**Six-legged walking robot for teaching**

**Who it is for**
- Colleges and keen amateurs who learn to program legged motion on a bench, and need a robot that lasts for years of lessons.
- We are a small specialist maker. Dealers sell it and do the repairs.

**What it must do**
- Place every foot freely, so that students can program walking, turning and side-stepping without feet scraping the table.
- Carry 0.3 kg of students' own add-ons, bolted on top.
- Look ahead with a camera, and be programmed over 2.4 GHz wireless and Micro-USB.

**Targets**
- Walks at 25 mm/s or more with that load, for half an hour on a charge.
- Steps over things 25 mm high.
- Standing ready, fits in 600 × 600 mm and 150 mm of height.
- Weighs at most 2.7 kg without add-ons.
- Sits down on its planted feet when a joint gets too hot.

**Safety and service**
- A teacher can cut the battery off from everything without a tool.
- Charges overnight, unattended, from the 12 V adapters that schools own (5.5 × 2.1 mm plug, centre positive).
- The battery meets UN 38.3, as dealers send robots by parcel.
- A dealer can swap a leg without opening the body, from a small stock of spares.
- Used indoors and dry, at 10 to 35 °C.

**Business**
- 600 a year.
- Shelf price about €750, of which dealers keep a third. Build cost at most €350.
- At most €5,000 of tooling for the whole product.

The designer's answer:

**What each foot has to carry**

At the brief's limits the robot weighs 3.0 kg with its load, so standing on six feet each carries 3.0 × 9.81 / 6 = 4.9 N. The joint that lifts the leg holds that force times its distance out to the foot.

First, how many joints a leg needs. Two, swing and lift, would save six drives, which matters in a €350 build. But each foot then moves on a fixed arc, so the body cannot sink without the feet sliding. Sitting down on planted feet rules that out. I take three joints: hip swing, hip lift and knee, 18 in all.

A bus servo of the standard 40 × 20 mm case stalls at 1.96 N·m, and I trust it with a third of that, 0.65 N·m, for good. With the middle hips 182 mm apart and the lift axis 45 mm further out, the 600 mm square would let a foot stand 156 mm beyond the lift axis. That asks 4.9 × 0.156 = 0.76 N·m, too much. I stand the feet 124 mm out, which asks 0.61. The thighs rise at 48°, which puts the top of the knees at 134 mm. Upright thighs would reach about 154 mm and break the height limit.

Walking is harder. If three feet step at once, the lone middle foot on its side carries about 42% of the weight. At 2.6 kg that is 10.7 N × 0.078 m = 0.84 N·m, so this gait is for short runs only. If two opposite feet step at a time, four carry 6.4 N each, if they share evenly. The robot first draws its feet in, to 78 mm from the lift axis at the middle and 92 mm at the corners. At one end of the 40 mm stride a corner foot is 107 mm out: 6.4 × 0.107 = 0.68 N·m. The shin's own weight, about 70 g hanging some 60 mm out, takes off 0.04. That leaves 0.64 against 0.65, so 2.3 kg without add-ons is my real mass budget.

A foot pushes back 40 mm in six beats of 0.2 s, which gives 33 mm/s. The quickest move is the lift joint raising a free foot, 35° in one beat or 175 deg/s, and the servo runs 260 unloaded.

**One servo, eighteen times**

Plain pulse-driven servos are cheaper, but they cannot report their temperature, and each needs its own lead to the board. Bus servos report it and can be chained. One type everywhere also keeps the dealer's stock small, and the six legs are alike, not mirrored.

I choose the version with an idler disc opposite the horn. A stalled hip swing pushes a drawn-in foot sideways with 1.96 / 0.123 = 16 N. About 140 mm from the knee, that is 2.2 N·m across the joint. A fork gripping both faces, 51 mm apart, takes it as a couple of 44 N. An arm on the horn alone would leave it to the output bearings. Four M2 screws on a 14 mm circle hold each fork face. If the horn's four take the whole stall torque, each carries 1.96 / (4 × 0.007) = 70 N.

**Folded legs, because the tooling money is small**

Moulded legs would need a mould for each link, and €5,000 does not stretch to that. Laser-cut and folded sheet needs no dies at 600 a year. I use 5052-H32 aluminium, because it takes a bend with an inside radius of one thickness; 6061-T6 is stronger but tends to crack there. The body plates and hip yokes are 2 mm, the rest 1.5 mm.

The yoke is one cross-shaped blank, with two arms folded in over the swing servo and two out over the lift servo. Two U-brackets back to back would add screws and a second thickness. Its web stands 21.5 mm from both axes. A case corner sweeps 13.4 mm, so 8.1 mm stays free for plugs and leads.

The thigh is a channel over two servos lying tail to tail. Their cases need 61 mm between shafts; I give them 75. Its screw holes lie so near the bends that they are drilled after folding.

The shin has two cheeks folded from a slotted bridge. A 27° crook turns its lower part down, so in the ready stance the rubber dome stands 21° off its axis and not 48°. A brass spacer, a shield and a stirrup tie the cheeks together.

**A body held up by its own servos**

The hip servos stand between two plates 39 mm apart, which is exactly their case height, and are screwed to both. A folded tub would hold them at the bottom only. Six brass posts and six slotted panels tie the plates together.

The battery could ride on the deck, but that is where the add-ons go. It lies in the floor, under a folded cover that also carries the controller: 21 mm of cover, 16 mm of standoff and 1.6 mm of board make 38.6 mm, inside the 39. The deck is open above the board, and a canopy over it holds the power button, voltmeter and camera.

The pack's plug sits over a 50 × 50 mm well in the floor. Two thumb screws free its cover, and two fingers pull the plug. The pack itself drops out after four more screws.

**Current and leads**

Eighteen stalled servos ask 18 × 1.8 = 32.4 A. The pack's protection board bears 50 A, and a 30 A blade fuse, which bears a short overload, guards the rail. Twelve branches have 4 A fuses; the most loaded feeds two servos, 3.6 A stalled, or 3.9 A from a full pack. I expect 3 to 6 A in walking. From 2.6 Ah that gives 52 to 26 minutes.

A 1 A charger on the board fills the pack in roughly three hours. It runs only while the pack's thermistor reads 0 to 50 °C, and a diode blocks a reversed plug. I buy the pack complete, so that its maker supplies the transport tests.

Each leg has three leads: board to swing servo, board to lift servo through a window in the yoke, and lift to knee. The first two are tied to the bottom plate where they leave the body. The second is tied to the yoke too, with slack for both hip movements.

**Putting it together**

Hip servos, posts, panels, battery cover and board go on the bottom plate. The leg leads are plugged in and tied while the body is open, and then the top plate closes it. Pack, door and canopy follow. Each thigh and shin is built on the bench, and the forks slide over their servos from the side. The pack is plugged in last.

To swap a leg, the dealer undoes eight M2 screws at the hip, cuts one tie and pulls one plug.

**Against the brief**

- Free foot placement: met by three joints a leg; turning and side-stepping are to be tested.
- 0.3 kg of add-ons at 25 mm/s: 33 mm/s by design. The torque margin is 0.01 N·m at even sharing and the estimated 2.3 kg, and more mass, or the add-ons' place 78 mm ahead of the middle, can use it up. At 2.5 kg the joint needs 6.9 × 0.107 − 0.04 = 0.70 N·m, too much: mass must come off, or a closer stance and shorter stride be worked out. Heating is to be tested.
- Half an hour: not shown. A new pack, fully drained, lasts it up to 5.2 A. At a steady 6 A it is 26 minutes, a miss. To be tested; if it falls short, pack and bay must grow.
- 25 mm obstacles: met. Feet rise 30 mm, and the lowest screws under the hips clear the table by 35 mm.
- 600 × 600 × 150 mm: met, 537 × 514 × 134 mm standing ready. Knees rise higher in walking.
- 2.7 kg: 2.3 kg estimated; with every screw and lead it may come nearer 2.5. To be weighed.
- Sitting down hot: met in reach, firmware to be tested. The lift joint goes to 103.7° of its 104°; thigh and yoke touch at about 107°.
- Battery cut-off without a tool: met by two thumb screws and one plug, whose pull force is to be measured.
- Wireless, Micro-USB and camera: provided. But the lens sits 19 mm above the deck, behind the add-ons, and taller ones block it; it must move forward or up.
- Overnight charging from 12 V: three hours by the sum above; unattended use is to be tested. Such cells commonly allow charging to 45 °C only, so the pack's maker must clear 50 °C or the limit come down.
- UN 38.3: to be confirmed by the pack's maker.
- Leg swap from outside: met from the yoke outward; the swing servo stays in the body.
- Indoor use at 10 to 35 °C: the joints are closed against dust but not sealed, enough for a dry room; heating at 35 °C is to be tested.
- Years of lessons: not shown; gears and leads need an endurance test, over hours to be agreed with the buyer.
- Build cost and tooling: not costed. €350 allows at most €19 a servo with nothing else bought, so quotes must come before release. One servo type, alike legs and sheet without dies serve them.

Weak spots that stay open: there are no brakes, so the body sinks some 35 mm when power is cut; the buyer has yet to say if that will do. Drawing the feet in asks 6.4 × 0.124 = 0.79 N·m for a moment. Neighbouring legs can touch, and only the firmware keeps them apart; its limits for turning must be worked out. Renewing a leg's leads means taking off the canopy and cutting ties. The deck's add-on holes are plain, and nuts under them are hard to reach; they must get clinch nuts.

design.py (build123d, millimetres) builds the pieces and their assembly, and ends with product, the parts list, where each made piece names the folder of its shop programs. Its other words: bodies: what moves as one, the first standing still; joins: how the copies of a body hold; joints: a tree, each at 0 in the pose drawn; cables: drawn only; order: each copy with the way it comes from, and how far; show: about six seconds of the product at work; yearly: how many are made in a year; spec: the ratings, loads, sizes and flows of such a product; drives: what moves each axis; tools: tool points with their payload; balances: it walks, flies, swims or balances. Part 1 of 2:

FILE: design.py
"""Six-legged walker: 18 bus servos in a frame of folded aluminium sheet. The front faces -y."""

import math
from collections import defaultdict

from build123d import *


# Sheet and holes
SHEET, PLATE_T, CORNER_R = 1.5, 2, 1
BEND_R = SHEET  # every bend has one thickness of inside radius
BEND_OUT = BEND_R + SHEET
M2_HOLE, M25_HOLE, CLINCH_HOLE = 2.4, 2.9, 4.2
M2_CLOSE_HOLE = 2.2  # on the horn's side of each fork, where the screws centre and clock it
SLOT_W = 3
RELIEF = (2 * SHEET, SHEET)  # a slot centred on the edge, beside a bend
FORK_PLAY = 0.2  # every fork and channel over its servo

CORNER_HIP, MIDDLE_HIP, SPLAY = (59, 122), 91, 45
COXA, FEMUR = 45, 75
LIFT, KNEE = 48, 90
SWING_RANGE, LIFT_RANGE, KNEE_RANGE = (-45, 45), (-45, 104), (5, 138)  # thigh and yoke would meet at 107
STANCE_MIDDLE, STANCE_CORNER = 78, 92  # from the lift axis out to the foot in walking
STRIDE, STEP_HEIGHT, BEAT_SECONDS = 40, 30, 0.2

# Bus servo, standard 40 x 20 case: shaft along z, horn up, nose toward +x
NOSE, TAIL, SERVO_W, SERVO_H, SERVO_R = 9.5, 30.5, 20, 39, 1
MIDDLE_CASE, CASE_WALL, CASE_BEVEL = (-9, 5.5), 1.5, 0.6
CASE_NOTCH, CASE_SCREW_HEAD, CASE_SCREW_IN = (5, 2), (3, 1.2), 2  # at the nose's corners
BOSS_D, BOSS_H, SHAFT_D = 18, 2, 5.9
HORN_D, HORN_T, HORN_FACE, IDLER_T, IDLER_FACE = 20, 4.5, 26.5, 4.3, 24.3
HORN_PCD, HORN_BORE, HORN_ROOM = 14, 8, 11.5
TOP_HOLES = [(-20, -7.5), (-20, 7.5), (-27.5, 0)]
REAR_HOLES = [(x, y) for x in (-12.5, -27.5) for y in (-7.5, 7.5)]
GEAR_COVER_HOLES = TOP_HOLES + REAR_HOLES[:2]  # the pair beside the horn stays empty
CASE_THREAD = 6  # the screws take two diameters of it or more
SOCKET_X, SOCKET_Z, SOCKET_DEEP = -5, -12, 4.5
PLUG_W, PLUG_H, PLUG_OUT, PLUG_KEY = 7, 4, 2, (3, 1.5)  # three pins at 2.0 mm
PLUG_GRIP = 0.04
FORK = HORN_FACE + IDLER_FACE + FORK_PLAY
STALL_TORQUE = 1.96  # N m
RATED_TORQUE = 0.65  # a third of stall, as brushed servos of this size bear for good

# Body plates, panels and posts
PLATE_W, PLATE_L, LOBE_W, LOBE_END = 110, 226, 21, 8
GUSSET = [(55, 37), (78, 10.5)]
OPENING = [(17, -33.5), (17, -21.5), (41.5, -21.5), (41.5, 5.5), (48, 12), (48, 20), (41.5, 26.5), (41.5, 84.5)]
SPARE_HOLES = [(13.5, -62.5), (13.5, -94), (45.5, -90.5), (49.5, -31)]
PANEL_L, PANEL_TAB, PANEL_CUT, PANEL_PROUD, SIDE_PANEL_Y = 49, 13, 6, 2, 63
PANEL_HOLES, PANEL_HOLE_IN = 30, 8
PANEL_SLOTS, PANEL_SLOT_PITCH = (18, 31, 18), 9
JACK_AT, JACK_D, JACK_L, JACK_NUT = (-17, 8.5), 8, 13, (11, 2)  # the charge socket in the rear panel
SMA_AT, SMA_D, SMA_PITCH = (17, -8.5), 6.35, 0.706  # the antenna's RP-SMA socket, 1/4-36, in the rear panel
SMA_L, SMA_NUT, SMA_TAIL = 8.5, (8, 2), (3.5, 9)
ANTENNA_D, ANTENNA_L, ANTENNA_THREAD = 9, 30, 5.5
POST_D, POST_BACK = 5, 33.5
POST_THREAD, POST_CHAMFER = 6, 0.3

# Hip yoke and thigh
ARM_W, YOKE_WAIST_R, WINDOW, WINDOW_R = 22, 8, 19, 4
THIGH_L, THIGH_SIDE, THIGH_EAR = 40, 20.5, 9.5

# Shin: x runs from the knee along the upper part, z to its outer edge
CHEEK_H, HEAD, HEAD_CUT = 13, 14, 7
BRIDGE, BRIDGE_SLOTS, BRIDGE_SLOT_PITCH = (15.5, 46), (13, 28, 13), 7.5
SPACER_AT = (38.5, -8)
CROOK_X, CROOK, TAPER = 58, 27, 7.5
CALF, SHIN_END, SHIN_END_W = (21, 24.5), 77, 19
SHIELD, SHIELD_PROUD, SHIELD_FLANGE = (20, 54), 2, 11.5
SHIELD_SCREWS = [(25.5, 5), (46.5, 5)]
CHEVRON = [(0, 34.5), (8.5, 29), (7.5, 38), (0, 42.5)]
SOLE, STIRRUP_RISE, STIRRUP_SLOPE, STIRRUP_TAB = 85, 8, 55, 9.5
STIRRUP_SCREWS = [(72.5, 5), (72.5, 14)]
FOOT_R, FOOT_THREAD = 7.5, 5.5

# Canopy
CANOPY_Y, CANOPY_H, ROOF_HALF = 32, 29.5, 20.5
CORNER_LEG_AT, CORNER_LEG_WAY = (18, 46), 25
MIDDLE_ROOT, CORNER_ROOT = 42, 21
WING_L, WING_RISE, CANOPY_LEG_SLOPE = 14.5, 25, 81
CANOPY_LEG_TOP, CANOPY_LEG_W, CANOPY_SHOULDER = 21, 34, 10
CANOPY_FOOT_W, CANOPY_FOOT_L, CANOPY_FOOT_HOLE = 16, 8.5, 4.5
TAB_W, TAB_L, TAB_TIP, TAB_CUT, LENS_DOWN, LENS_D = 17, 18, 8, 7, 9, 8.5
BUTTON_D, BUTTON_HEAD, BUTTON_L = 12, 14, 16
METER_Y, METER_WINDOW = 24.5, (23.4, 10.4)
METER_SCREWS = 28
METER_DIGITS, METER_BOARD_T, METER_EAR, METER_HOLE = (22.5, 14, 7.2), 1.2, 5, 2.8
METER_STANDOFF_L, METER_STANDOFF_AF = 8, 4
CAMERA_W, CAMERA_DEEP = 11, 4
CAMERA_TAIL = (5, 12, 1)  # the stiff root of its ribbon, which ends below the tab

# Battery cover and door, pack and controller
BAY_Y, BAY_W, BAY_L, BAY_H, BAY_FOOT = 43, 68, 82, 21, 9.5
BAY_SCREWS, BAY_LIP_W, BAY_LIP_L = (80, 62), 26, 9
PACK, PACK_GAP, PACK_WIRE_UP = (61, 64, 17.5), 2, 4  # its lead leaves low, under the cover's lip
PAD = (56, 56, 2)  # 3 mm pads above and below the pack, squeezed to 2
EDGE_PAD = (24, 8, 1.5)  # these leave the pack 0.5 of play a side, so that it drops out when the door is off
HATCH = (PACK[0] + 2 * PACK_GAP, PACK[1] + 2 * PACK_GAP)
WELL = (50, 50)  # in front of the hatch: with its cover off, two fingers pull the pack's plug, and the lead goes out with the pack
WELL_LAP, WELL_GAP, WELL_SCREW_Y = 6, 0.3, -22  # its cover laps the plate in front, and lies flush with the door
FINGER_NOTCH = (24, 14)  # behind the hatch
DOOR, DOOR_SCREWS, DOOR_R = (72, 101), (62, 91), 4
BOARD_W, BOARD_L, BOARD_T, BOARD_R = 56, 80, 1.6, 3
BOARD_HOLES, BOARD_HOLE, STANDOFF_L, STANDOFF_AF = (49, 73), 2.7, 16, 4.5
USB_SOCKET, USB_EAR = (-27.5, 16), (3, 14)  # on an ear, so that a Micro-B plug of 10.6 x 8.5 passes between the canopy's wings
LEG_SOCKET_X, LEG_SOCKET_Y, LEG_PLUG_H = 22, (-25.5, -11, 3.5), 17.6  # Micro-Fit 3.0, two rows of three
CAMERA_SOCKET, BUTTON_SOCKET, METER_SOCKET, CHARGE_SOCKET = (14, -36.3), (-15.5, -36.3), (-17, 36), (16, 36.6)
RADIO, RADIO_SOCKET = (0, 28.7), (5.7, 35.7)  # the radio module and its U.FL socket
PACK_SOCKET = (0, -28.5)  # its pins; it lies under the board and faces the well
XT60, XT60_KEY, XT60_WALL, XT60_PITCH = (15.5, 8.3), 2.5, 1, 7.2  # XT60I
XT60_L, XT60_MOUTH, XT60_NOSE, XT60_GRIP = 18.2, 16.4, 7.5, 14  # the socket's length and its mouth from the pins; the plug inside and outside it
XT60_PIN, XT60_PIN_L = 2.7, 2.5  # its holes in the board, and its pins
XT60_SIGNAL, XT60_SIGNAL_AHEAD = (2, 1), 3.65  # the slot for its third pin, which carries the pack's thermistor
MAIN_FUSE, MAIN_FUSE_PEG = (2.8, -21.5), 2.4  # the blade fuse's holder
BUTTON_PITCH, METER_PITCH, CHARGE_PITCH = 1.5, 2, 2.5  # JST ZH, PH and XH, so that each plug mates with its own socket only

# Leads, and what holds them
LEAD_D, SLEEVED_D, RIBBON_D = 1.5, 2, 0.6  # the bus leads, bare and in braided sleeve, and the camera's ribbon are flat
LEAD_W = 5  # across a sleeved bus lead; a bare one is 4.5
PACK_WIRE_D, WIRE_D, COAX_D = 3.5, 1, 1.1
TIE_W, TIE_T, TIE_HEAD, TIE_LEAD = 2.5, 1, (3.5, 4.5, 4.5), 13  # TIE_LEAD: from the middle of the yoke's window to the tied lead
TIE_SQUEEZE = 0.3  # a tie is drawn so far into the leads
TIE_POINT = (-26, 15.5)  # from each hip: where a leg's two leads, one on the other, are tied to the bottom plate
TIE_SLOT, TIE_NOTCH = (3.5, 2), 15  # the tie comes up through a slot and goes down through a notch in the plate's edge

# Fasteners; screws that end in metal take medium threadlocker, save those of the door, the well's cover and the canopy's feet
M2_HEAD, M25_HEAD = (4, 1.6), (5, 2.1)
M2_NUT, M25_NUT = (4, 1.6), (5, 2)
THUMB_HEAD, THUMB_L = (11, 2.5), 6  # DIN 653 M2.5


def sin(degrees):
    return math.sin(math.radians(degrees))


def cos(degrees):
    return math.cos(math.radians(degrees))


def tan(degrees):
    return math.tan(math.radians(degrees))


def both_sides(half):
    """The right half of an outline, completed by its mirror image."""
    return [*half, *[(-x, y) for x, y in reversed(half) if x]]


def grid(width, length):
    return [(x * width / 2, y * length / 2) for y in (-1, 1) for x in (-1, 1)]


def beyond(face, at, way, angle, thickness=SHEET):
    """The underside of the flange beyond a bend. The bend starts at `at` on the underside `face` and runs on
    toward `way`; a positive angle folds up. On the flange, y leads away from the bend."""
    start = face.location * Location((*at, 0), (0, 0, way - 90))
    centre = 2 * thickness if angle > 0 else -thickness
    return Plane(start * Pos(0, 0, centre) * Rot(angle, 0, 0) * Pos(0, 0, -centre))


def bend(face, at, way, angle, width, thickness=SHEET):
    """Adds that bend to the piece, and gives the flange's underside."""
    start = face.location * Location((*at, 0), (0, 0, way - 90))
    section = start * Pos(0, 0, thickness / 2) * Rot(90, 0, 0) * Face.make_rect(width, thickness)
    hinge = Axis((0, 0, 2 * thickness), (1, 0, 0)) if angle > 0 else Axis((0, 0, -thickness), (-1, 0, 0))
    revolve(section, hinge.located(start), abs(angle))
    return beyond(face, at, way, angle, thickness)


def reliefs(at, width):
    """Where the edge is nicked on both sides of a bend that starts at `at`."""
    return [(at[0] + side * (width + RELIEF[1]) / 2, at[1]) for side in (-1, 1)]


def tips(sketch):
    """The two corners of a flange that lie furthest from its bend."""
    return sketch.vertices().sort_by(Axis.Y)[-2:]


HORN_HOLES = [(HORN_PCD / 2 * cos(a), HORN_PCD / 2 * sin(a)) for a in (0, 90, 180, 270)]
SOCKETS = {"left": Plane((SOCKET_X, SERVO_W / 2, SOCKET_Z), (-1, 0, 0), (0, 1, 0)),
           "right": Plane((SOCKET_X, -SERVO_W / 2, SOCKET_Z), (1, 0, 0), (0, -1, 0)),
           "nose": Plane((NOSE, 0, SOCKET_Z), (0, 1, 0), (1, 0, 0))}

LEGS = {"left front": (CORNER_HIP[0], -CORNER_HIP[1], -SPLAY), "left middle": (MIDDLE_HIP, 0, 0),
        "left rear": (*CORNER_HIP, SPLAY), "right front": (-CORNER_HIP[0], -CORNER_HIP[1], 180 + SPLAY),
        "right middle": (-MIDDLE_HIP, 0, 180), "right rear": (-CORNER_HIP[0], CORNER_HIP[1], 180 - SPLAY)}
HIPS = [Location((x, y, 0), (0, 0, way)) for x, y, way in LEGS.values()]
PANELS = [Location((0, side * (PLATE_L / 2 + PANEL_PROUD), 0), (0, 0, 90 + side * 90)) for side in (-1, 1)] + [
    Location((x, y, 0), (0, 0, math.copysign(90, x))) for x, y in grid(PLATE_W + 2 * PANEL_PROUD, 2 * SIDE_PANEL_Y)]
PANEL_SCREWS = [panel * Pos(side * PANEL_HOLES / 2, PANEL_HOLE_IN) for panel in PANELS for side in (-1, 1)]
POSTS = [hip * Pos(-POST_BACK, 0) for hip in HIPS]
WELL_SCREWS = [(side * DOOR_SCREWS[0] / 2, WELL_SCREW_Y) for side in (-1, 1)]

# The flank of each swing servo that its two leads from the controller run along
FEED = dict(zip(LEGS, ("left", "left", "right", "right", "right", "left")))


def flank(leg):
    return 1 if FEED[leg] == "left" else -1


def beside_leads(leg, hip, along=0, outward=0):
    """A place on the body plates, measured from a leg's tie point: along its leads, and away from its servo."""
    return hip * Pos(TIE_POINT[0] + along, flank(leg) * (TIE_POINT[1] + outward))


# The lower part of the shin: x runs down to the foot, z to the outer edge
LOWER_SHIN = Location((CROOK_X, 0, CHEEK_H), (0, CROOK, 0))
TAPER_START = BEND_R * tan(TAPER / 2)


def shin_inside(x):
    """Half the room between the cheeks."""
    return FORK / 2 - (x - TAPER_START) * tan(TAPER)


def on_cheek(side, along, depth):
    """A place on the inner face of a tapering cheek, z outward."""
    return Location((TAPER_START, side * FORK / 2, -depth), (0, 0, -side * TAPER)) * Location((along, 0, 0), (-side * 90, 0, 0))


# The canopy's six legs: root, direction, width of the root
CANOPY_LEGS = [((side * ROOF_HALF, 0), 90 - side * 90, MIDDLE_ROOT) for side in (-1, 1)] + [
    ((x * CORNER_LEG_AT[0], y * CORNER_LEG_AT[1]), y * (90 - x * (90 - CORNER_LEG_WAY)), CORNER_ROOT) for x, y in grid(2, 2)]
ROOF_CORNER = [(CORNER_LEG_AT[0] - k * CORNER_ROOT / 2 * sin(CORNER_LEG_WAY), CORNER_LEG_AT[1] + k * CORNER_ROOT / 2 * cos(CORNER_LEG_WAY)) for k in (-1, 1)]
ROOF_END = ROOF_CORNER[1][1]
LEG_TOP = beyond(beyond(Plane.XY, (0, 0), 0, WING_RISE), (0, WING_L), 90, -WING_RISE - CANOPY_LEG_SLOPE)
CANOPY_LEG_L = (CANOPY_H + LEG_TOP.origin.Z - BEND_OUT * (1 - cos(CANOPY_LEG_SLOPE))) / sin(CANOPY_LEG_SLOPE)
FOOT_REACH = beyond(LEG_TOP, (0, CANOPY_LEG_L), 90, CANOPY_LEG_SLOPE).origin.X + CANOPY_FOOT_HOLE
CANOPY_SCREWS = [Pos(x + FOOT_REACH * cos(way), CANOPY_Y + y + FOOT_REACH * sin(way)) for (x, y), way, _ in CANOPY_LEGS]
METER_EARS = [(side * METER_SCREWS / 2, 0) for side in (-1, 1)]
CAMERA_TAB = beyond(Plane.XY, (0, -ROOF_END), -90, -90)


def plate_outline():
    """Both body plates: a lobe over the tail of each hip servo, and the holes for panels and posts."""
    with BuildSketch() as outline:
        Rectangle(PLATE_W, PLATE_L)
        Polygon(*both_sides([(x, -y) for x, y in GUSSET] + GUSSET[::-1]), align=None)
        with Locations(*[hip * Pos(-LOBE_END, 0) for hip in HIPS]):
            Rectangle(TAIL - LOBE_END, LOBE_W, align=(Align.MAX, Align.CENTER))
        with Locations(*HIPS):
            Circle(HORN_ROOM, mode=Mode.SUBTRACT)
        fillet([v for v in outline.vertices() if all((Vector(v) - hip.position).length > HORN_ROOM + 2 for hip in HIPS)], 4 * CORNER_R)
        with Locations(*PANEL_SCREWS, *POSTS):
            Circle(M25_HOLE / 2, mode=Mode.SUBTRACT)
    return outline.sketch


def make_top_plate():
    with BuildPart() as plate:
        extrude(plate_outline(), PLATE_T)
        with BuildSketch() as opening:
            Polygon(*both_sides(OPENING), align=None)
            fillet(opening.vertices(), 2 * CORNER_R)
        extrude(amount=PLATE_T, mode=Mode.SUBTRACT)
        with Locations(*[hip * Pos(*at) for hip in HIPS for at in TOP_HOLES], *both_sides(SPARE_HOLES)):
            Hole(M2_HOLE / 2)
        with Locations(*CANOPY_SCREWS):
            Hole(CLINCH_HOLE / 2)
    return plate.part


def make_bottom_plate():
    with BuildPart() as plate:
        extrude(plate_outline(), PLATE_T)
        with BuildSketch() as hatch:
            with Locations((0, BAY_Y)):
                Rectangle(*HATCH)
            with Locations((0, BAY_Y - HATCH[1] / 2)):
                Rectangle(*WELL, align=(Align.CENTER, Align.MAX))
            with Locations((0, BAY_Y + HATCH[1] / 2)):
                Rectangle(*FINGER_NOTCH, align=(Align.CENTER, Align.MIN))
            fillet(hatch.vertices(), 2 * CORNER_R)
        extrude(amount=PLATE_T, mode=Mode.SUBTRACT)
        with BuildSketch():
            with Locations(*[beside_leads(leg, hip, 0, -(LEAD_W + TIE_SLOT[1]) / 2) for leg, hip in zip(LEGS, HIPS)]):
                RectangleRounded(*TIE_SLOT, CORNER_R / 2)
            with Locations(*[beside_leads(leg, hip, (TIE_NOTCH - TIE_SLOT[0]) / 2, (LEAD_W + TIE_NOTCH) / 2) for leg, hip in zip(LEGS, HIPS)]):
                RectangleRounded(TIE_NOTCH, TIE_NOTCH, CORNER_R / 2)
        extrude(amount=PLATE_T, mode=Mode.SUBTRACT)
        with Locations(*[(x, BAY_Y + y) for x, y in grid(*DOOR_SCREWS)], *WELL_SCREWS):
            Hole(CLINCH_HOLE / 2)
        with Locations(*[hip * Pos(*at) for hip in HIPS for at in REAR_HOLES]):
            Hole(M2_HOLE / 2)
        with Locations(*[(x, BAY_Y + y) for x, y in grid(*BAY_SCREWS)]):
            Hole(M25_HOLE / 2)
    return plate.part


PANEL_FACE = Plane((0, 0, 0), (-1, 0, 0), (0, 1, 0))


def make_panel():
    """A slotted channel between the body plates; its outer face is y = 0."""
    flat = SERVO_H - 2 * BEND_OUT
    with BuildPart() as panel:
        with BuildSketch(PANEL_FACE):
            Rectangle(PANEL_L, flat)
            for row, length in enumerate(PANEL_SLOTS):
                with Locations((0, (row - 1) * PANEL_SLOT_PITCH)):
                    SlotOverall(length, SLOT_W, mode=Mode.SUBTRACT)
        extrude(amount=SHEET)
        for side in (-1, 1):
            with BuildSketch(bend(PANEL_FACE, (0, side * flat / 2), side * 90, 90, PANEL_L)) as tab:
                Rectangle(PANEL_L, PANEL_TAB - BEND_OUT, align=(Align.CENTER, Align.MIN))
                chamfer(tips(tab), PANEL_CUT)  # clears the canopy's nuts and the legs' leads
                with Locations((-PANEL_HOLES / 2, PANEL_HOLE_IN - BEND_OUT), (PANEL_HOLES / 2, PANEL_HOLE_IN - BEND_OUT)):
                    Circle(CLINCH_HOLE / 2, mode=Mode.SUBTRACT)
            extrude(amount=SHEET)
    return panel.part


def make_rear_panel():
    with BuildPart() as panel:
        add(make_panel())
        with Locations(PANEL_FACE.location * Pos(*JACK_AT)):
            Hole(JACK_D / 2 + 0.1)
        with Locations(PANEL_FACE.location * Pos(*SMA_AT)):
            Hole(SMA_D / 2 + 0.125)
    return panel.part


def make_battery_cover():
    """A hat section over the pack, which carries the controller; the inside of its top is z = 0."""
    half, lip_y = BAY_W / 2 - BEND_OUT, HATCH[1] / 2 - BEND_R
    wall_h = BAY_H - 2 * BEND_OUT
    with BuildPart() as cover:
        with BuildSketch():
            Rectangle(2 * half, BAY_L)
            with Locations((0, lip_y), Location((0, -lip_y, 0), (0, 0, 180))):
                Rectangle(BAY_LIP_W + 4 * SHEET, BAY_L, align=(Align.CENTER, Align.MIN), mode=Mode.SUBTRACT)
            with Locations(*grid(BAY_LIP_W + 2 * SHEET, 2 * lip_y)):
                SlotOverall(4 * SHEET, 2 * SHEET, rotation=90, mode=Mode.SUBTRACT)  # bend reliefs
            with Locations(*grid(*BOARD_HOLES)):
                Circle(M25_HOLE / 2, mode=Mode.SUBTRACT)
        extrude(amount=SHEET)
        for side in (-1, 1):
            wall = bend(Plane.XY, (side * half, 0), 90 - side * 90, -90, BAY_L)
            with BuildSketch(wall):
                Rectangle(BAY_L, wall_h, align=(Align.CENTER, Align.MIN))
            extrude(amount=SHEET)
            with BuildSketch(bend(wall, (0, wall_h), 90, 90, BAY_L)) as foot:
                Rectangle(BAY_L, BAY_FOOT - BEND_R, align=(Align.CENTER, Align.MIN))
                fillet(tips(foot), CORNER_R)
                with Locations(*[(end * BAY_SCREWS[1] / 2, (BAY_SCREWS[0] - BAY_W) / 2 - BEND_R) for end in (-1, 1)]):
                    Circle(M25_HOLE / 2, mode=Mode.SUBTRACT)
            extrude(amount=SHEET)
            with BuildSketch(bend(Plane.XY, (0, side * lip_y), side * 90, -90, BAY_LIP_W)) as lip:  # keeps the pack in
                Rectangle(BAY_LIP_W, BAY_LIP_L, align=(Align.CENTER, Align.MIN))
                fillet(tips(lip), CORNER_R)
            extrude(amount=SHEET)
    return cover.part


def make_battery_door():
    """Closes the hatch from below and presses the pack between its pads; the well has a cover of its own."""
    with BuildPart() as door:
        with BuildSketch() as outline:
            Rectangle(*DOOR)
            with Locations((0, -HATCH[1] / 2 - PACK_GAP)):
                Rectangle(*WELL, align=(Align.CENTER, Align.MAX), mode=Mode.SUBTRACT)
            fillet(outline.vertices(), DOOR_R)
            with Locations(*grid(*DOOR_SCREWS)):
                Circle(M25_HOLE / 2, mode=Mode.SUBTRACT)
        extrude(amount=SHEET)
    return door.part


def make_well_cover():
    """Shuts the pack's lead, plug and face off from the ground; its tongue fills the door's notch. It lies on the body's origin."""
    well_back, door_front = BAY_Y - HATCH[1] / 2, BAY_Y - DOOR[1] / 2
    half = [(DOOR[0] / 2, well_back - WELL[1] - WELL_LAP), (DOOR[0] / 2, door_front - WELL_GAP),
            (WELL[0] / 2 - WELL_GAP, door_front - WELL_GAP), (WELL[0] / 2 - WELL_GAP, well_back - PACK_GAP - WELL_GAP)]
    with BuildPart() as cover:
        with BuildSketch() as outline:
            Polygon(*both_sides(half), align=None)
            fillet(outline.vertices(), DOOR_R)
            with Locations(*WELL_SCREWS):
                Circle(M25_HOLE / 2, mode=Mode.SUBTRACT)
        extrude(amount=SHEET)
    return cover.part


def make_canopy():
    """A roof on six winged legs, with the camera's tab in front; the roof's underside is z = 0."""
    quarter = [(ROOF_HALF, MIDDLE_ROOT / 2), *ROOF_CORNER]
    with BuildPart() as canopy:
        with BuildSketch():
            Polygon(*both_sides([(x, -y) for x, y in reversed(quarter)] + quarter), align=None)
            with Locations(*reliefs((0, -ROOF_END), TAB_W)):
                SlotOverall(*RELIEF, rotation=90, mode=Mode.SUBTRACT)
            Circle(BUTTON_D / 2 + 0.1, mode=Mode.SUBTRACT)
            with Locations((0, METER_Y)):
                Rectangle(*METER_WINDOW, mode=Mode.SUBTRACT)
                with Locations(*METER_EARS):
                    Circle(M2_HOLE / 2, mode=Mode.SUBTRACT)
        extrude(amount=SHEET)
        for at, way, root in CANOPY_LEGS:
            wing = bend(Plane.XY, at, way, WING_RISE, root)
            with BuildSketch(wing):
                Polygon(*both_sides([(root / 2, 0), (CANOPY_LEG_TOP / 2, WING_L)]), align=None)
            extrude(amount=SHEET)
            leg = bend(wing, (0, WING_L), 90, -WING_RISE - CANOPY_LEG_SLOPE, CANOPY_LEG_TOP)
            with BuildSketch(leg) as shield:
                Polygon(*both_sides([(CANOPY_LEG_TOP / 2, 0), (CANOPY_LEG_W / 2, CANOPY_SHOULDER), (CANOPY_FOOT_W / 2, CANOPY_LEG_L)]), align=None)
                fillet(shield.vertices().sort_by(Axis.Y)[2:4], 2 * CORNER_R)
            extrude(amount=SHEET)
            with BuildSketch(bend(leg, (0, CANOPY_LEG_L), 90, CANOPY_LEG_SLOPE, CANOPY_FOOT_W)) as foot:
                Rectangle(CANOPY_FOOT_W, CANOPY_FOOT_L, align=(Align.CENTER, Align.MIN))
                fillet(tips(foot), 2 * CORNER_R)
                with Locations((0, CANOPY_FOOT_HOLE)):
                    Circle(M25_HOLE / 2, mode=Mode.SUBTRACT)
            extrude(amount=SHEET)
        with BuildSketch(bend(Plane.XY, (0, -ROOF_END), -90, -90, TAB_W)) as tab:
            Polygon(*both_sides([(TAB_W / 2, 0), (TAB_W / 2, TAB_L - TAB_CUT), (TAB_TIP / 2, TAB_L)]), align=None)
            fillet(tab.vertices().sort_by(Axis.Y)[2:], CORNER_R)
            with Locations((0, LENS_DOWN)):
                Circle(LENS_D / 2 + 0.15, mode=Mode.SUBTRACT)
        extrude(amount=SHEET)
    return canopy.part


YOKE_WEB = Plane(((COXA - PLATE_T) / 2, 0, 0), (0, 1, 0), (1, 0, 0))


def make_hip_yoke():
    """One cross-shaped blank: two arms folded in over the swing servo, two out over the lift servo.
    It is as thick as the body plates, because the whole torque of both servos twists its web."""
    top, bottom, side = HORN_FACE - PLATE_T, FORK - HORN_FACE - PLATE_T, FORK / 2 - PLATE_T
    reach = (COXA - PLATE_T) / 2 - PLATE_T
    with BuildPart() as yoke:
        with BuildSketch(YOKE_WEB) as web:
            Rectangle(2 * side, ARM_W)
            with Locations((0, (top - bottom) / 2)):
                Rectangle(ARM_W, top + bottom)
            fillet(web.vertices().sort_by_distance((0, 0, 0))[:4], YOKE_WAIST_R)
            RectangleRounded(WINDOW, WINDOW, WINDOW_R, rotation=45, mode=Mode.SUBTRACT)
        extrude(amount=PLATE_T)
        for at, way, angle, hole in (((0, top), 90, -90, M2_CLOSE_HOLE), ((0, -bottom), -90, -90, M2_HOLE),
                                     ((side, 0), 0, 90, M2_HOLE), ((-side, 0), 180, 90, M2_CLOSE_HOLE)):
            with BuildSketch(bend(YOKE_WEB, at, way, angle, ARM_W, PLATE_T)):
                Rectangle(ARM_W, reach, align=(Align.CENTER, Align.MIN))
                with Locations((0, reach)):
                    Circle(ARM_W / 2)
                    Circle(HORN_BORE / 2, mode=Mode.SUBTRACT)
                    with Locations(*HORN_HOLES):
                        Circle(hole / 2, mode=Mode.SUBTRACT)
            extrude(amount=PLATE_T)
    return yoke.part


# The thigh's two servos lie tail to tail, horns toward -y
THIGH_SERVOS = [Plane((0, 0, 0), (-1, 0, 0), (0, -1, 0)).location, Plane((FEMUR, 0, 0), (1, 0, 0), (0, -1, 0)).location]
THIGH_WEB = Plane((FEMUR / 2, 0, SERVO_W / 2 + BEND_R))
THIGH_HORN_SIDE = [servo * Pos(*at, SERVO_H / 2 + SHEET) for servo in THIGH_SERVOS for at in TOP_HOLES]
THIGH_IDLER_SIDE = [servo * Location((*at, -SERVO_H / 2 - FORK_PLAY - SHEET), (180, 0, 0)) for servo in THIGH_SERVOS for at in REAR_HOLES]


def make_thigh():
    """A channel over the lift and knee servos; the origin lies on the lift axis."""
    half = SERVO_H / 2 - BEND_R
    with BuildPart() as thigh:
        with BuildSketch(THIGH_WEB), Locations((0, FORK_PLAY / 2)):
            Rectangle(THIGH_L, 2 * half + FORK_PLAY)
        extrude(amount=SHEET)
        with BuildSketch(bend(THIGH_WEB, (0, -half), -90, -90, THIGH_L)) as horn_side:
            Rectangle(THIGH_L, THIGH_SIDE, align=(Align.CENTER, Align.MIN))
            fillet(tips(horn_side), CORNER_R)
        extrude(amount=SHEET)
        with BuildSketch(bend(THIGH_WEB, (0, half + FORK_PLAY), 90, -90, THIGH_L)) as idler_side:
            Rectangle(FEMUR - 2 * THIGH_EAR, THIGH_SIDE, align=(Align.CENTER, Align.MIN))
            fillet(idler_side.vertices(), CORNER_R)
            with Locations(*reliefs((0, 0), THIGH_L)):
                SlotOverall(*RELIEF, rotation=90, mode=Mode.SUBTRACT)
            with Locations((-FEMUR / 2, SERVO_W / 2), (FEMUR / 2, SERVO_W / 2)):
                Circle(HORN_ROOM, mode=Mode.SUBTRACT)
        extrude(amount=SHEET)
        with Locations(*THIGH_HORN_SIDE, *THIGH_IDLER_SIDE):
            Hole(M2_HOLE / 2, SHEET)
    return thigh.part


SHIN_BRIDGE = Plane((sum(BRIDGE) / 2, 0, CHEEK_H + BEND_R))


def make_shin():
    """Two cheeks folded down from the slotted bridge, and bent inward below the crook; the origin lies on the knee axis."""
    middle, length, half = sum(BRIDGE) / 2, BRIDGE[1] - BRIDGE[0], FORK / 2 - BEND_R
    crook_w = 2 * CHEEK_H / cos(CROOK)
    upper = [(CROOK_X, CHEEK_H), (HEAD_CUT - HEAD, CHEEK_H), (-HEAD, CHEEK_H - HEAD_CUT), (-HEAD, HEAD_CUT - CHEEK_H),
             (HEAD_CUT - HEAD, -CHEEK_H), (CROOK_X - 2 * CHEEK_H * tan(CROOK), -CHEEK_H)]
    lower = [(0, 0), (0, crook_w), CALF, (SHIN_END, SHIN_END_W), (SHIN_END, 0)]
    with BuildPart() as shin:
        with BuildSketch(SHIN_BRIDGE):
            Rectangle(length, 2 * half)
            for row, slot in enumerate(BRIDGE_SLOTS):
                with Locations(((row - 1) * BRIDGE_SLOT_PITCH, 0)):
                    SlotOverall(slot, SLOT_W, rotation=90, mode=Mode.SUBTRACT)
        extrude(amount=SHEET)
        for side, hole in ((-1, M2_CLOSE_HOLE), (1, M2_HOLE)):
            cheek = bend(SHIN_BRIDGE, (0, side * half), side * 90, -90, length)
            with BuildSketch(cheek) as knee_part:
                Polygon(*[(side * (x - middle), CHEEK_H - z) for x, z in upper[::-side]], align=None)
                fillet(knee_part.vertices().sort_by(Axis.X)[::side][:4], 2 * CORNER_R)
                with Locations(*reliefs((0, 0), length)):
                    SlotOverall(*RELIEF, rotation=90, mode=Mode.SUBTRACT)
                with Locations((-side * middle, CHEEK_H)):
                    Circle(HORN_BORE / 2, mode=Mode.SUBTRACT)
                    with Locations(*HORN_HOLES):
                        Circle(hole / 2, mode=Mode.SUBTRACT)
                with Locations((side * (SPACER_AT[0] - middle), CHEEK_H - SPACER_AT[1])):
                    Circle(M25_HOLE / 2, mode=Mode.SUBTRACT)
            extrude(amount=SHEET)
            crook = (side * (CROOK_X - CHEEK_H * tan(CROOK) - middle), CHEEK_H)
            with BuildSketch(bend(cheek, crook, 90 - side * (90 - CROOK), -TAPER, crook_w)) as foot_part:
                Polygon(*[(side * (crook_w / 2 - depth), along) for along, depth in lower[::-side]], align=None)
                fillet(tips(foot_part), CORNER_R)
            extrude(amount=SHEET)
            with Locations(*[LOWER_SHIN * on_cheek(side, *at) * Pos(0, 0, SHEET) for at in SHIELD_SCREWS + STIRRUP_SCREWS]):
                Hole(M2_HOLE / 2, SHEET)
    return shin.part


SHIELD_FACE = Plane((0, 0, SHIELD_PROUD), (0, 1, 0), (0, 0, -1))


def make_shin_shield():
    """The lower bridge with its chevron, between the tapering cheeks; in the lower shin's coordinates."""
    edge = [(shin_inside(x) - BEND_OUT / cos(TAPER), x) for x in SHIELD]
    middle, length = (Vector(edge[0]) + Vector(edge[1])) / 2, (SHIELD[1] - SHIELD[0]) / cos(TAPER)
    with BuildPart() as shield:
        with BuildSketch(SHIELD_FACE):
            Polygon(*both_sides(edge), align=None)
            Polygon(*both_sides(CHEVRON), align=None, mode=Mode.SUBTRACT)
        extrude(amount=SHEET)
        for side in (-1, 1):
            with BuildSketch(bend(SHIELD_FACE, (side * middle.X, middle.Y), 90 - side * (90 - TAPER), 90, length)) as flange:
                Rectangle(length, SHIELD_FLANGE - BEND_OUT, align=(Align.CENTER, Align.MIN))
                fillet(tips(flange), CORNER_R)
            extrude(amount=SHEET)
            with Locations(*[on_cheek(side, *at) for at in SHIELD_SCREWS]):
                Hole(M2_HOLE / 2, SHEET)
    return shield.part


SOLE_FACE = Plane((SOLE, 0, -SHIN_END_W / 2), (0, 1, 0), (-1, 0, 0))


def make_stirrup():
    """Closes the shin's tip and carries the foot; in the lower shin's coordinates."""
    second = 90 - TAPER - STIRRUP_SLOPE
    back, second_back = BEND_OUT * tan(STIRRUP_SLOPE / 2), BEND_OUT * tan(second / 2)
    half = shin_inside(SOLE - STIRRUP_RISE) - STIRRUP_RISE / tan(STIRRUP_SLOPE) - back
    slope_l = STIRRUP_RISE / sin(STIRRUP_SLOPE) - back - second_back
    with BuildPart() as stirrup:
        with BuildSketch(SOLE_FACE):
            Rectangle(2 * half, SHIN_END_W)
            Circle(M25_HOLE / 2, mode=Mode.SUBTRACT)
        extrude(amount=SHEET)
        for side in (-1, 1):
            slope = bend(SOLE_FACE, (side * half, 0), 90 - side * 90, STIRRUP_SLOPE, SHIN_END_W)
            with BuildSketch(slope):
                Rectangle(SHIN_END_W, slope_l, align=(Align.CENTER, Align.MIN))
            extrude(amount=SHEET)
            with BuildSketch(bend(slope, (0, slope_l), 90, second, SHIN_END_W)) as tab:
                Rectangle(SHIN_END_W, STIRRUP_TAB, align=(Align.CENTER, Align.MIN))
                fillet(tips(tab), CORNER_R)
            extrude(amount=SHEET)
            with Locations(*[on_cheek(side, *at) for at in STIRRUP_SCREWS]):
                Hole(M2_HOLE / 2, SHEET)
    return stirrup.part


def round_post(length):
    """Brass, tapped M2.5 at both ends."""
    with BuildPart() as post:
        Cylinder(POST_D / 2, length, align=(Align.CENTER, Align.CENTER, Align.MIN))
        chamfer(post.edges().filter_by(GeomType.CIRCLE), POST_CHAMFER)
        with Locations((0, 0, length), Rot(180, 0, 0)):
            Hole(2.5 / 2, POST_THREAD)
            Hole(2.05 / 2, POST_THREAD + 2)
    return post.part


def make_plate_post():
    return round_post(SERVO_H)


def make_shin_spacer():
    return round_post(FORK)


def make_controller():
    with BuildPart() as board:
        with BuildSketch() as outline:
            RectangleRounded(BOARD_W, BOARD_L, BOARD_R)
            with Locations((-BOARD_W / 2, USB_SOCKET[1])):
                Rectangle(*USB_EAR, align=(Align.MAX, Align.CENTER))
            fillet([v for v in outline.vertices() if v.X < 0 and abs(v.Y - USB_SOCKET[1]) < USB_EAR[1]], CORNER_R)
            with Locations(PACK_SOCKET), GridLocations(XT60_PITCH, 0, 2, 1):
                Circle(XT60_PIN / 2, mode=Mode.SUBTRACT)
            with Locations((PACK_SOCKET[0], PACK_SOCKET[1] - XT60_SIGNAL_AHEAD)):
                SlotOverall(*XT60_SIGNAL, mode=Mode.SUBTRACT)
            with Locations(MAIN_FUSE):
                Circle(MAIN_FUSE_PEG / 2, mode=Mode.SUBTRACT)
            with Locations(*grid(*BOARD_HOLES)):
                Circle(BOARD_HOLE / 2, mode=Mode.SUBTRACT)
        extrude(amount=BOARD_T)
    return board.part


# Bought parts
ON_END = (Align.CENTER, Align.CENTER, Align.MIN)


def servo_outline(inset=0):
    with BuildSketch() as outline, Locations(((NOSE - TAIL) / 2, 0)):
        RectangleRounded(NOSE + TAIL - 2 * inset, SERVO_W - 2 * inset, SERVO_R)
    return outline.sketch


def plug_outline(tight=0):
    with BuildSketch() as outline:
        Rectangle(PLUG_W + tight, PLUG_H + tight)
        with Locations((0, -PLUG_H / 2)):
            Rectangle(*PLUG_KEY, align=(Align.CENTER, Align.MAX))
    return outline.sketch


def make_servo_case():
    case_screw = pan_screw(1.6, CASE_THREAD, CASE_SCREW_HEAD)
    with BuildPart() as case:
        extrude(Pos(0, 0, MIDDLE_CASE[1]) * servo_outline(), SERVO_H / 2 - MIDDLE_CASE[1])
        extrude(Pos(0, 0, MIDDLE_CASE[0]) * servo_outline(CASE_WALL), MIDDLE_CASE[1] - MIDDLE_CASE[0])
        extrude(Pos(0, 0, -SERVO_H / 2) * servo_outline(), SERVO_H / 2 + MIDDLE_CASE[0])
        ends = case.faces().sort_by(Axis.Z)
        chamfer(ends[0].edges() + ends[-1].edges(), CASE_BEVEL)
        with Locations((0, 0, SERVO_H / 2 - CASE_NOTCH[1])):
            with Locations((NOSE, -SERVO_W / 2), (NOSE, SERVO_W / 2)):
                Box(2 * CASE_NOTCH[0], 2 * CASE_NOTCH[0], CASE_NOTCH[1], align=ON_END, mode=Mode.SUBTRACT)
            Cylinder(BOSS_D / 2, CASE_NOTCH[1] + BOSS_H, align=ON_END)
            with Locations(*[(NOSE - CASE_SCREW_IN, side * (SERVO_W / 2 - CASE_SCREW_IN)) for side in (-1, 1)]):
                add(case_screw)
        Hole(SHAFT_D / 2 + 0.025)
        with Locations(*[(*at, SERVO_H / 2) for at in GEAR_COVER_HOLES], *[Location((*at, -SERVO_H / 2), (180, 0, 0)) for at in REAR_HOLES]):
            Hole(1, CASE_THREAD)
        for socket in SOCKETS.values():
            extrude(socket * plug_outline(), -SOCKET_DEEP, mode=Mode.SUBTRACT)
    return case.part


def make_servo_middle_case():
    """The aluminium section that cools the motor."""
    with BuildPart() as middle:
        extrude(Pos(0, 0, MIDDLE_CASE[0]) * (servo_outline() - servo_outline(CASE_WALL)), MIDDLE_CASE[1] - MIDDLE_CASE[0])
    return middle.part


def make_servo_output():
    """The 25-tooth shaft with its horn, idler disc and their M3 centre screws."""
    with BuildPart() as output:
        with Locations((0, 0, -IDLER_FACE)):
            Cylinder(HORN_D / 2, IDLER_T, align=ON_END)
            Cylinder(SHAFT_D / 2, IDLER_FACE + HORN_FACE, align=ON_END)
        with Locations((0, 0, HORN_FACE - HORN_T)):
            Cylinder(HORN_D / 2, HORN_T, align=ON_END)
        chamfer([e for e in output.edges().filter_by(GeomType.CIRCLE) if e.radius > SHAFT_D], 0.5)  # leads the fork in
        with Locations((0, 0, HORN_FACE), Location((0, 0, -IDLER_FACE), (180, 0, 0))):
            with Locations(*HORN_HOLES):
                Hole(1, HORN_T)
            Hole(HORN_BORE / 2 - 0.5, 2)
            with Locations((0, 0, -2)):
                Cylinder(2.75, 2, align=ON_END)
            Hole(1.25, 1.5)
    return output.part


def make_bus_plug():
    with BuildPart() as plug:
        extrude(Pos(0, 0, -SOCKET_DEEP) * plug_outline(PLUG_GRIP), SOCKET_DEEP + PLUG_OUT)
        chamfer(plug.faces().sort_by(Axis.Z)[0].edges(), 0.3)
    return plug.part


def make_foot():
    with BuildPart() as foot:
        Sphere(FOOT_R)
        split(bisect_by=Plane.XY, keep=Keep.BOTTOM)
        Hole(2.5 / 2, FOOT_THREAD)
    return foot.part


def make_pack():
    with BuildPart() as pack:
        Box(*PACK, align=ON_END)
        fillet(pack.edges().filter_by(Axis.Y), 3)
    return pack.part


def xt60_outline(inset=0):
    """Two cut corners, on the minus side, key the pair."""
    with BuildSketch() as outline:
        Rectangle(XT60[0] - 2 * inset, XT60[1] - 2 * inset)
        chamfer(outline.vertices().sort_by(Axis.X)[:2], XT60_KEY - inset / 2)
    return outline.sketch


def make_pack_socket():
    """Its mouth is z = 0, and its three pins point to +y."""
    with BuildPart() as socket:
        extrude(xt60_outline(), -XT60_L)
        extrude(xt60_outline(XT60_WALL), -XT60_NOSE, mode=Mode.SUBTRACT)
        with Locations(Location((0, XT60[1] / 2, -XT60_MOUTH), (-90, 0, 0))), GridLocations(XT60_PITCH, 0, 2, 1):
            Cylinder(XT60_PIN / 2 - 0.1, XT60_PIN_L, align=ON_END)
        with Locations(Location((0, XT60[1] / 2, XT60_SIGNAL_AHEAD - XT60_MOUTH), (-90, 0, 0))):
            Box(XT60_SIGNAL[0] - 0.5, XT60_SIGNAL[1] - 0.5, XT60_PIN_L, align=ON_END)
    return socket.part


def make_pack_plug():
    with BuildPart() as plug:
        extrude(xt60_outline(), XT60_GRIP)
        extrude(xt60_outline(XT60_WALL - PLUG_GRIP / 2), -XT60_NOSE)
        chamfer(plug.faces().sort_by(Axis.Z)[0].edges(), 0.5)
    return plug.part


# The strip of the yoke's web between window and waist, along the web's diagonal
YOKE_STRIP = (WINDOW / 2, (ARM_W / 2 + YOKE_WAIST_R) / cos(45) - math.sqrt(YOKE_WAIST_R ** 2 - (TIE_W / 2) ** 2))


def make_cable_tie():
    """Drawn tight round that strip and the lead; x runs along the diagonal, and the web's inner face is y = 0."""
    (near, far), held = YOKE_STRIP, TIE_SQUEEZE - SLEEVED_D
    with BuildSketch() as room:
        Polygon((near, 0), (TIE_LEAD - LEAD_W / 2, held), (TIE_LEAD + LEAD_W / 2, held), (far, 0), (far, PLATE_T), (near, PLATE_T), align=None)
    with BuildPart() as tie:
        with BuildSketch():
            offset(room.sketch, TIE_T)
            add(room.sketch, mode=Mode.SUBTRACT)
        extrude(amount=TIE_W / 2, both=True)
        with Locations((far + TIE_T / 2, PLATE_T / 2)):
            Box(*TIE_HEAD, align=(Align.MIN, Align.CENTER, Align.CENTER))
    return tie.part


def make_floor_tie():
    """Drawn tight round a leg's two leads and the bottom plate's web under them, with its head below the belly.
    The leads run along x, and the plate's upper face is z = 0."""
    loop = PLATE_T + LEAD_D + SLEEVED_D - TIE_SQUEEZE
    with BuildPart() as tie:
        with BuildSketch(Plane.YZ), Locations((0, loop / 2 - PLATE_T)):
            RectangleRounded(LEAD_W + 2 * TIE_T, loop + 2 * TIE_T, TIE_T)
            Rectangle(LEAD_W, loop, mode=Mode.SUBTRACT)
        extrude(amount=TIE_W / 2, both=True)
        with Locations(Location((0, 0, -PLATE_T - TIE_T / 2), (0, 90, 0))):
            Box(*TIE_HEAD, align=(Align.MIN, Align.CENTER, Align.CENTER))
    return tie.part


def make_pack_pad():
    with BuildPart() as pad:
        Box(*PAD, align=ON_END)
    return pad.part


def make_edge_pad():
    with BuildPart() as pad:
        Box(*EDGE_PAD, align=ON_END)
    return pad.part


def make_standoff():
    return hex_nut(2.5, STANDOFF_AF, STANDOFF_L)


def make_meter_standoff():
    return hex_nut(2, METER_STANDOFF_AF, METER_STANDOFF_L)


def make_power_button():
    """A 12 mm latching push button; its bezel stands on z = 0."""
    with BuildPart() as button:
        Cylinder(BUTTON_HEAD / 2, 1.5, align=ON_END)
        chamfer(button.edges().sort_by(Axis.Z)[-1], 1)
        with Locations((0, 0, -BUTTON_L)):
            Cylinder(BUTTON_D / 2, BUTTON_L, align=ON_END)
            Cylinder(BUTTON_D / 2 - 1.5, BUTTON_L + 1.8, align=ON_END)
    return button.part


def make_charge_socket():
    """For a 5.5 x 2.1 barrel plug; its flange stands on z = 0."""
    with BuildPart() as socket:
        Cylinder(5, 2, align=ON_END)
        with Locations((0, 0, -8)):
            Cylinder(JACK_D / 2, 8, align=ON_END)
        with Locations((0, 0, -JACK_L)):
            Cylinder(6.5 / 2, JACK_L, align=ON_END)
        with BuildSketch(Plane.XY.offset(2)):
            Circle(5.7 / 2)
            Circle(1, mode=Mode.SUBTRACT)
        extrude(amount=-9, mode=Mode.SUBTRACT)
    return socket.part


def make_antenna_socket():
    """Its hexagon bears on z = 0, inside the panel; its thread points to -z."""
    with BuildPart() as socket:
        with BuildSketch():
            RegularPolygon(SMA_NUT[0] / 2, 6, major_radius=False)
        extrude(amount=SMA_NUT[1])
        Cylinder(SMA_TAIL[0] / 2, SMA_TAIL[1], align=ON_END)
        with Locations((0, 0, -SMA_L)):
            Cylinder(SMA_D / 2, SMA_L, align=ON_END)
    return socket.part


def make_antenna_nut():
    return hex_nut(SMA_D, *SMA_NUT)


def make_antenna():
    with BuildPart() as antenna:
        Cylinder(ANTENNA_D / 2, ANTENNA_L, align=ON_END)
        fillet(antenna.edges().sort_by(Axis.Z)[-1], ANTENNA_D / 3)
        Cylinder(SMA_D / 2, ANTENNA_THREAD, align=ON_END, mode=Mode.SUBTRACT)
    return antenna.part


def make_voltmeter():
    """A 0.36 inch meter: its digits stand on z = 0, on a board with two ears."""
    with BuildPart() as meter:
        with BuildSketch():
            Rectangle(*METER_DIGITS[:2])
            SlotCenterToCenter(METER_SCREWS, METER_EAR)
            with Locations(*METER_EARS):
                Circle(METER_HOLE / 2, mode=Mode.SUBTRACT)
        extrude(amount=-METER_BOARD_T)
        Box(*METER_DIGITS, align=ON_END)
    return meter.part


def make_camera():
    """Its board lies under z = 0, its lens barrel looks along +z."""
    with BuildPart() as camera:
        with Locations((0, 0, -CAMERA_DEEP)):
            Box(CAMERA_W, CAMERA_W, CAMERA_DEEP, align=ON_END)
        with Locations((0, 0, -CAMERA_DEEP / 2)):
            Box(*CAMERA_TAIL, align=(Align.CENTER, Align.MIN, Align.CENTER))
        Cylinder(LENS_D / 2, 5, align=ON_END)
        with Locations((0, 0, 5)):
            Hole(LENS_D / 2 - 1.25, 0.8)
    return camera.part


def pan_screw(d, length, head):
    """ISO 7045."""
    with BuildPart() as screw:
        Cylinder(head[0] / 2, head[1], align=ON_END)
        fillet(screw.edges().sort_by(Axis.Z)[-1], head[1] / 2)
        with Locations((0, 0, -length)):
            Cylinder(d / 2, length, align=ON_END)
        with Locations((0, 0, head[1])):
            Box(d, d / 4, head[1], mode=Mode.SUBTRACT)
            Box(d / 4, d, head[1], mode=Mode.SUBTRACT)
    return screw.part


def hex_nut(d, across, height):
    with BuildPart() as nut:
        with BuildSketch():
            RegularPolygon(across / 2, 6, major_radius=False)
            Circle(d / 2, mode=Mode.SUBTRACT)
        extrude(amount=height)
    return nut.part


def make_m2_screw():
    return pan_screw(2, 5, M2_HEAD)


def make_m2_long_screw():
    return pan_screw(2, 6, M2_HEAD)


def make_m25_screw():
    return pan_screw(2.5, 6, M25_HEAD)


def make_thumb_screw():
    """DIN 653, with a low knurled head."""
    with BuildPart() as screw:
        Cylinder(THUMB_HEAD[0] / 2, THUMB_HEAD[1], align=ON_END)
        chamfer(screw.edges().filter_by(GeomType.CIRCLE), 0.3)
        with Locations((0, 0, -THUMB_L)):
            Cylinder(2.5 / 2, THUMB_L, align=ON_END)
    return screw.part


def make_m2_nut():
    return hex_nut(2, *M2_NUT)


def make_m25_nut():
    return hex_nut(2.5, *M25_NUT)


def make_button_nut():
    return hex_nut(BUTTON_D, BUTTON_HEAD, 2.5)


def make_socket_nut():
    return hex_nut(JACK_D, *JACK_NUT)


def make_clinch_nut():
    with BuildPart() as nut:
        Cylinder(6.3 / 2, 1.5, align=ON_END)
        with Locations((0, 0, -0.9)):
            Cylinder(CLINCH_HOLE / 2, 0.9, align=ON_END)
        Hole(2.5 / 2)
    return nut.part


# Where each copy goes, on which body, and in which order
THIGH_FRAME = Location((COXA, 0, 0), (0, -LIFT, 0))
SHIN_FRAME = THIGH_FRAME * Location((FEMUR, 0, 0), (0, KNEE, 0))
FOOT_FRAME = LOWER_SHIN * SOLE_FACE.location
HIP_Z = FOOT_R - (SHIN_FRAME * FOOT_FRAME).position.Z

FLOOR_Z, DECK_Z = HIP_Z - SERVO_H / 2, HIP_Z + SERVO_H / 2 + PLATE_T
ROOF = Pos(0, CANOPY_Y, DECK_Z + CANOPY_H)
PACK_Z = FLOOR_Z - PLATE_T + PAD[2]
BOARD = Pos(0, BAY_Y, FLOOR_Z + BAY_H + STANDOFF_L)
BOARD_TOP = BOARD * Pos(0, 0, BOARD_T)
JACK, SMA = (Pos(0, 0, HIP_Z) * PANELS[1] * PANEL_FACE.location * Pos(*at) for at in (JACK_AT, SMA_AT))
PACK_MOUTH = BOARD * Location((PACK_SOCKET[0], PACK_SOCKET[1] - XT60_MOUTH, -XT60[1] / 2), (90, 0, 0))
CASE_OFFSET = Pos(0, HORN_FACE - FORK / 2, 0)
HORN_SIDE = Plane((0, 0, 0), (1, 0, 0), (0, -1, 0)).location
TURNED = Rot(180, 0, 0)
UP, DOWN = [0, 0, 1], [0, 0, -1]

places, bodies, joins = defaultdict(list), defaultdict(list, frame=[]), []


def point(place, *at):
    return [round(v, 3) for v in (place * Pos(*at)).position]


def direction(place, *way):
    return [round(v, 5) for v in (place * Pos(*way)).position - place.position]


def copy(piece, place, body="frame"):
    places[piece].append(place)
    bodies[body].append(f"{piece}-{len(places[piece])}")
    return bodies[body][-1]


def put(copies, way=None, travel=30):
    return {"put": copies, "from": way, "travel": travel} if way else {"put": copies}


def fasten(piece, seats, body="frame", travel=10):
    """Screws or nuts that all come in along their own z."""
    return put([copy(piece, seat, body) for seat in seats], direction(seats[0], 0, 0, 1), travel)


def servo(place, turned, body, driven):
    """The case on one body, the output on the other."""
    return [copy("Servo case", place, body), copy("Servo middle case", place, body), copy("Servo output", turned, driven)]


def fork_screws(horn, body, thickness):
    """Four screws into the horn and four into the idler."""
    faces = horn * Pos(0, 0, HORN_FACE + thickness), horn * Pos(0, 0, HORN_FACE - FORK - thickness) * TURNED
    screw = "Screw M2x6" if thickness > SHEET else "Screw M2x5"
    return [fasten(screw, [face * Pos(*at) for at in HORN_HOLES], body) for face in faces]


def clinch(sheet, seats):
    step = fasten("Clinch nut", seats, travel=5)
    joins.extend([nut, sheet, "press"] for nut in step["put"])
    return step


def plug(case, place, socket, body):
    step = fasten("Bus plug", [place * SOCKETS[socket].location], body, SOCKET_DEEP + 1)
    joins.append([step["put"][0], case, "press"])
    return step


def lay_leads(bottom):
    """While the body is open, each leg's two leads are plugged into the controller, laid out past the swing servo and tied to the bottom plate.
    The lift lead's end hangs out until its leg is on."""
    steps = [plug(f"Servo case-{number}", Pos(0, 0, HIP_Z) * hip, FEED[leg], "frame") for number, (leg, hip) in enumerate(zip(LEGS, HIPS), 1)]
    ties = [copy("Floor tie", Pos(0, 0, FLOOR_Z) * beside_leads(leg, hip)) for leg, hip in zip(LEGS, HIPS)]
    joins.extend([tie, bottom, "tie"] for tie in ties)
    return steps + [{"put": [tie], "in_place": "tied"} for tie in ties]


def body_steps():
    hips = [Pos(0, 0, HIP_Z) * hip for hip in HIPS]
    under, over = Pos(0, 0, FLOOR_Z - PLATE_T), Pos(0, 0, DECK_Z)
    bay, pack = Pos(0, BAY_Y, FLOOR_Z), Pos(0, BAY_Y, PACK_Z)
    door = bay * Pos(0, 0, -PLATE_T - SHEET)
    walls = [pack * Rot(0, 0, way) * Pos(0, EDGE_PAD[2] - HATCH[0] / 2, PACK[2] / 2) * Rot(90, 0, 0) for way in (90, -90)]
    lips = [bay * Rot(0, 0, way) * Pos(0, EDGE_PAD[2] - HATCH[1] / 2, BAY_H - BEND_OUT - BAY_LIP_L / 2) * Rot(90, 0, 0) for way in (0, 180)]
    bottom = copy("Bottom plate", under)
    steps = [put([bottom]), clinch(bottom, [bay * Pos(*at) for at in grid(*DOOR_SCREWS)] + [Pos(*at, FLOOR_Z) for at in WELL_SCREWS])]
    steps += [put(servo(hip, hip, "frame", f"{leg} hip"), UP) for leg, hip in zip(LEGS, hips)]
    steps += [fasten("Screw M2x6", [under * hip * Pos(*at) * TURNED for hip in HIPS for at in REAR_HOLES]),
              put([copy("Plate post", Pos(0, 0, FLOOR_Z) * post) for post in POSTS], UP, 45),
              fasten("Screw M2.5x6", [under * post * TURNED for post in POSTS])]
    for number, place in enumerate(PANELS, 1):
        place = Pos(0, 0, HIP_Z) * place
        rear = place.position.Y > PLATE_L / 2
        panel = copy("Rear panel" if rear else "Panel", place)
        tabs = [[place * Pos(side * PANEL_HOLES / 2, PANEL_HOLE_IN) * face * Pos(0, 0, SHEET - SERVO_H / 2) for side in (-1, 1)] for face in (Pos(), TURNED)]
        fittings = [clinch(panel, tab) for tab in tabs]
        if rear:
            fittings += [fasten("Charge socket", [JACK * TURNED], travel=20), fasten("Socket nut", [JACK * Pos(0, 0, SHEET)], travel=20),
                         fasten("Antenna socket", [SMA * Pos(0, 0, SHEET)], travel=20), fasten("Antenna nut", [SMA * TURNED])]
        steps += [{"group": f"panel {number}", "steps": [put([panel]), *fittings]}, put([f"@panel {number}"], UP, 45)]
    steps += [fasten("Screw M2.5x6", [under * at * TURNED for at in PANEL_SCREWS]),
              {"group": "battery cover", "steps": [
                  put([copy("Battery cover", bay * Pos(0, 0, BAY_H - SHEET))]),
                  put([copy("Standoff", bay * Pos(*at, BAY_H)) for at in grid(*BOARD_HOLES)], UP),
                  fasten("Screw M2.5x6", [bay * Pos(*at, BAY_H - SHEET) * TURNED for at in grid(*BOARD_HOLES)], travel=25),
                  put([copy("Pack pad", pack * Pos(0, 0, PACK[2]))], DOWN),
                  *[put([copy("Edge pad", seat)], direction(seat, 0, 0, -1), 10) for seat in walls + lips]]},
              put(["@battery cover"], UP, 45),
              fasten("Screw M2.5x6", [bay * Pos(*at, -PLATE_T) * TURNED for at in grid(*BAY_SCREWS)]),
              fasten("Nut M2.5", [bay * Pos(*at, SHEET) for at in grid(*BAY_SCREWS)], travel=45),
              {"group": "controller", "steps": [put([copy("Controller", BOARD)]), put([copy("Pack socket", PACK_MOUTH)], DOWN, 10)]},
              put(["@controller"], UP),
              fasten("Screw M2.5x6", [BOARD * Pos(*at, BOARD_T) for at in grid(*BOARD_HOLES)]),
              *lay_leads(bottom)]
    joins.extend([["Pack socket-1", "Controller-1", "solder"], ["Pack plug-1", "Pack socket-1", "press"],
                  ["Pack pad-1", "Battery cover-1", "glue"], ["Pack pad-2", "Battery door-1", "glue"]])
    joins.extend([f"Edge pad-{number}", "Battery cover-1", "glue"] for number in range(1, 5))
    top = copy("Top plate", over * Pos(0, 0, -PLATE_T))
    steps += [{"group": "top plate", "steps": [put([top]), clinch(top, [over * at * Pos(0, 0, -PLATE_T) * TURNED for at in CANOPY_SCREWS])]},
              put(["@top plate"], UP),
              fasten("Bright screw M2x6", [over * hip * Pos(*at) for hip in HIPS for at in TOP_HOLES]),
              fasten("Bright screw M2.5x6", [over * post for post in POSTS]),
              fasten("Screw M2.5x6", [over * at for at in PANEL_SCREWS]),
              put([copy("Pack", pack)], DOWN),
              {"group": "battery door", "steps": [put([copy("Battery door", door)]), put([copy("Pack pad", door * Pos(0, 0, SHEET))], UP)]},
              put(["@battery door"], DOWN, 10),
              fasten("Screw M2.5x6", [door * Pos(*at) * TURNED for at in grid(*DOOR_SCREWS)]),
              fasten("Antenna", [SMA * TURNED * Pos(0, 0, SMA_NUT[1])])]
    return steps


def canopy_steps():
    camera = ROOF * CAMERA_TAB.location * Pos(0, LENS_DOWN)
    meter = ROOF * Pos(0, METER_Y, -METER_STANDOFF_L)
    joins.append(["Camera-1", "Canopy-1", "glue"])
    return [{"group": "canopy", "steps": [
                put([copy("Canopy", ROOF)]),
                put([copy("Power button", ROOF * Pos(0, 0, SHEET))], UP),
                fasten("Button nut", [ROOF * TURNED], travel=35),
                put([copy("Meter standoff", meter * Pos(*at) * Rot(0, 0, 90)) for at in METER_EARS], DOWN, 35),
                fasten("Screw M2x5", [meter * Pos(*at, METER_STANDOFF_L + SHEET) for at in METER_EARS]),
                put([copy("Voltmeter", meter)], DOWN, 35),
                fasten("Screw M2x5", [meter * Pos(*at, -METER_BOARD_T) * TURNED for at in METER_EARS], travel=25),
                put([copy("Camera", camera)], [0, 1, 0], 10)]},
            put(["@canopy"], UP, 40),
            fasten("Screw M2.5x6", [Pos(0, 0, DECK_Z + SHEET) * at for at in CANOPY_SCREWS])]
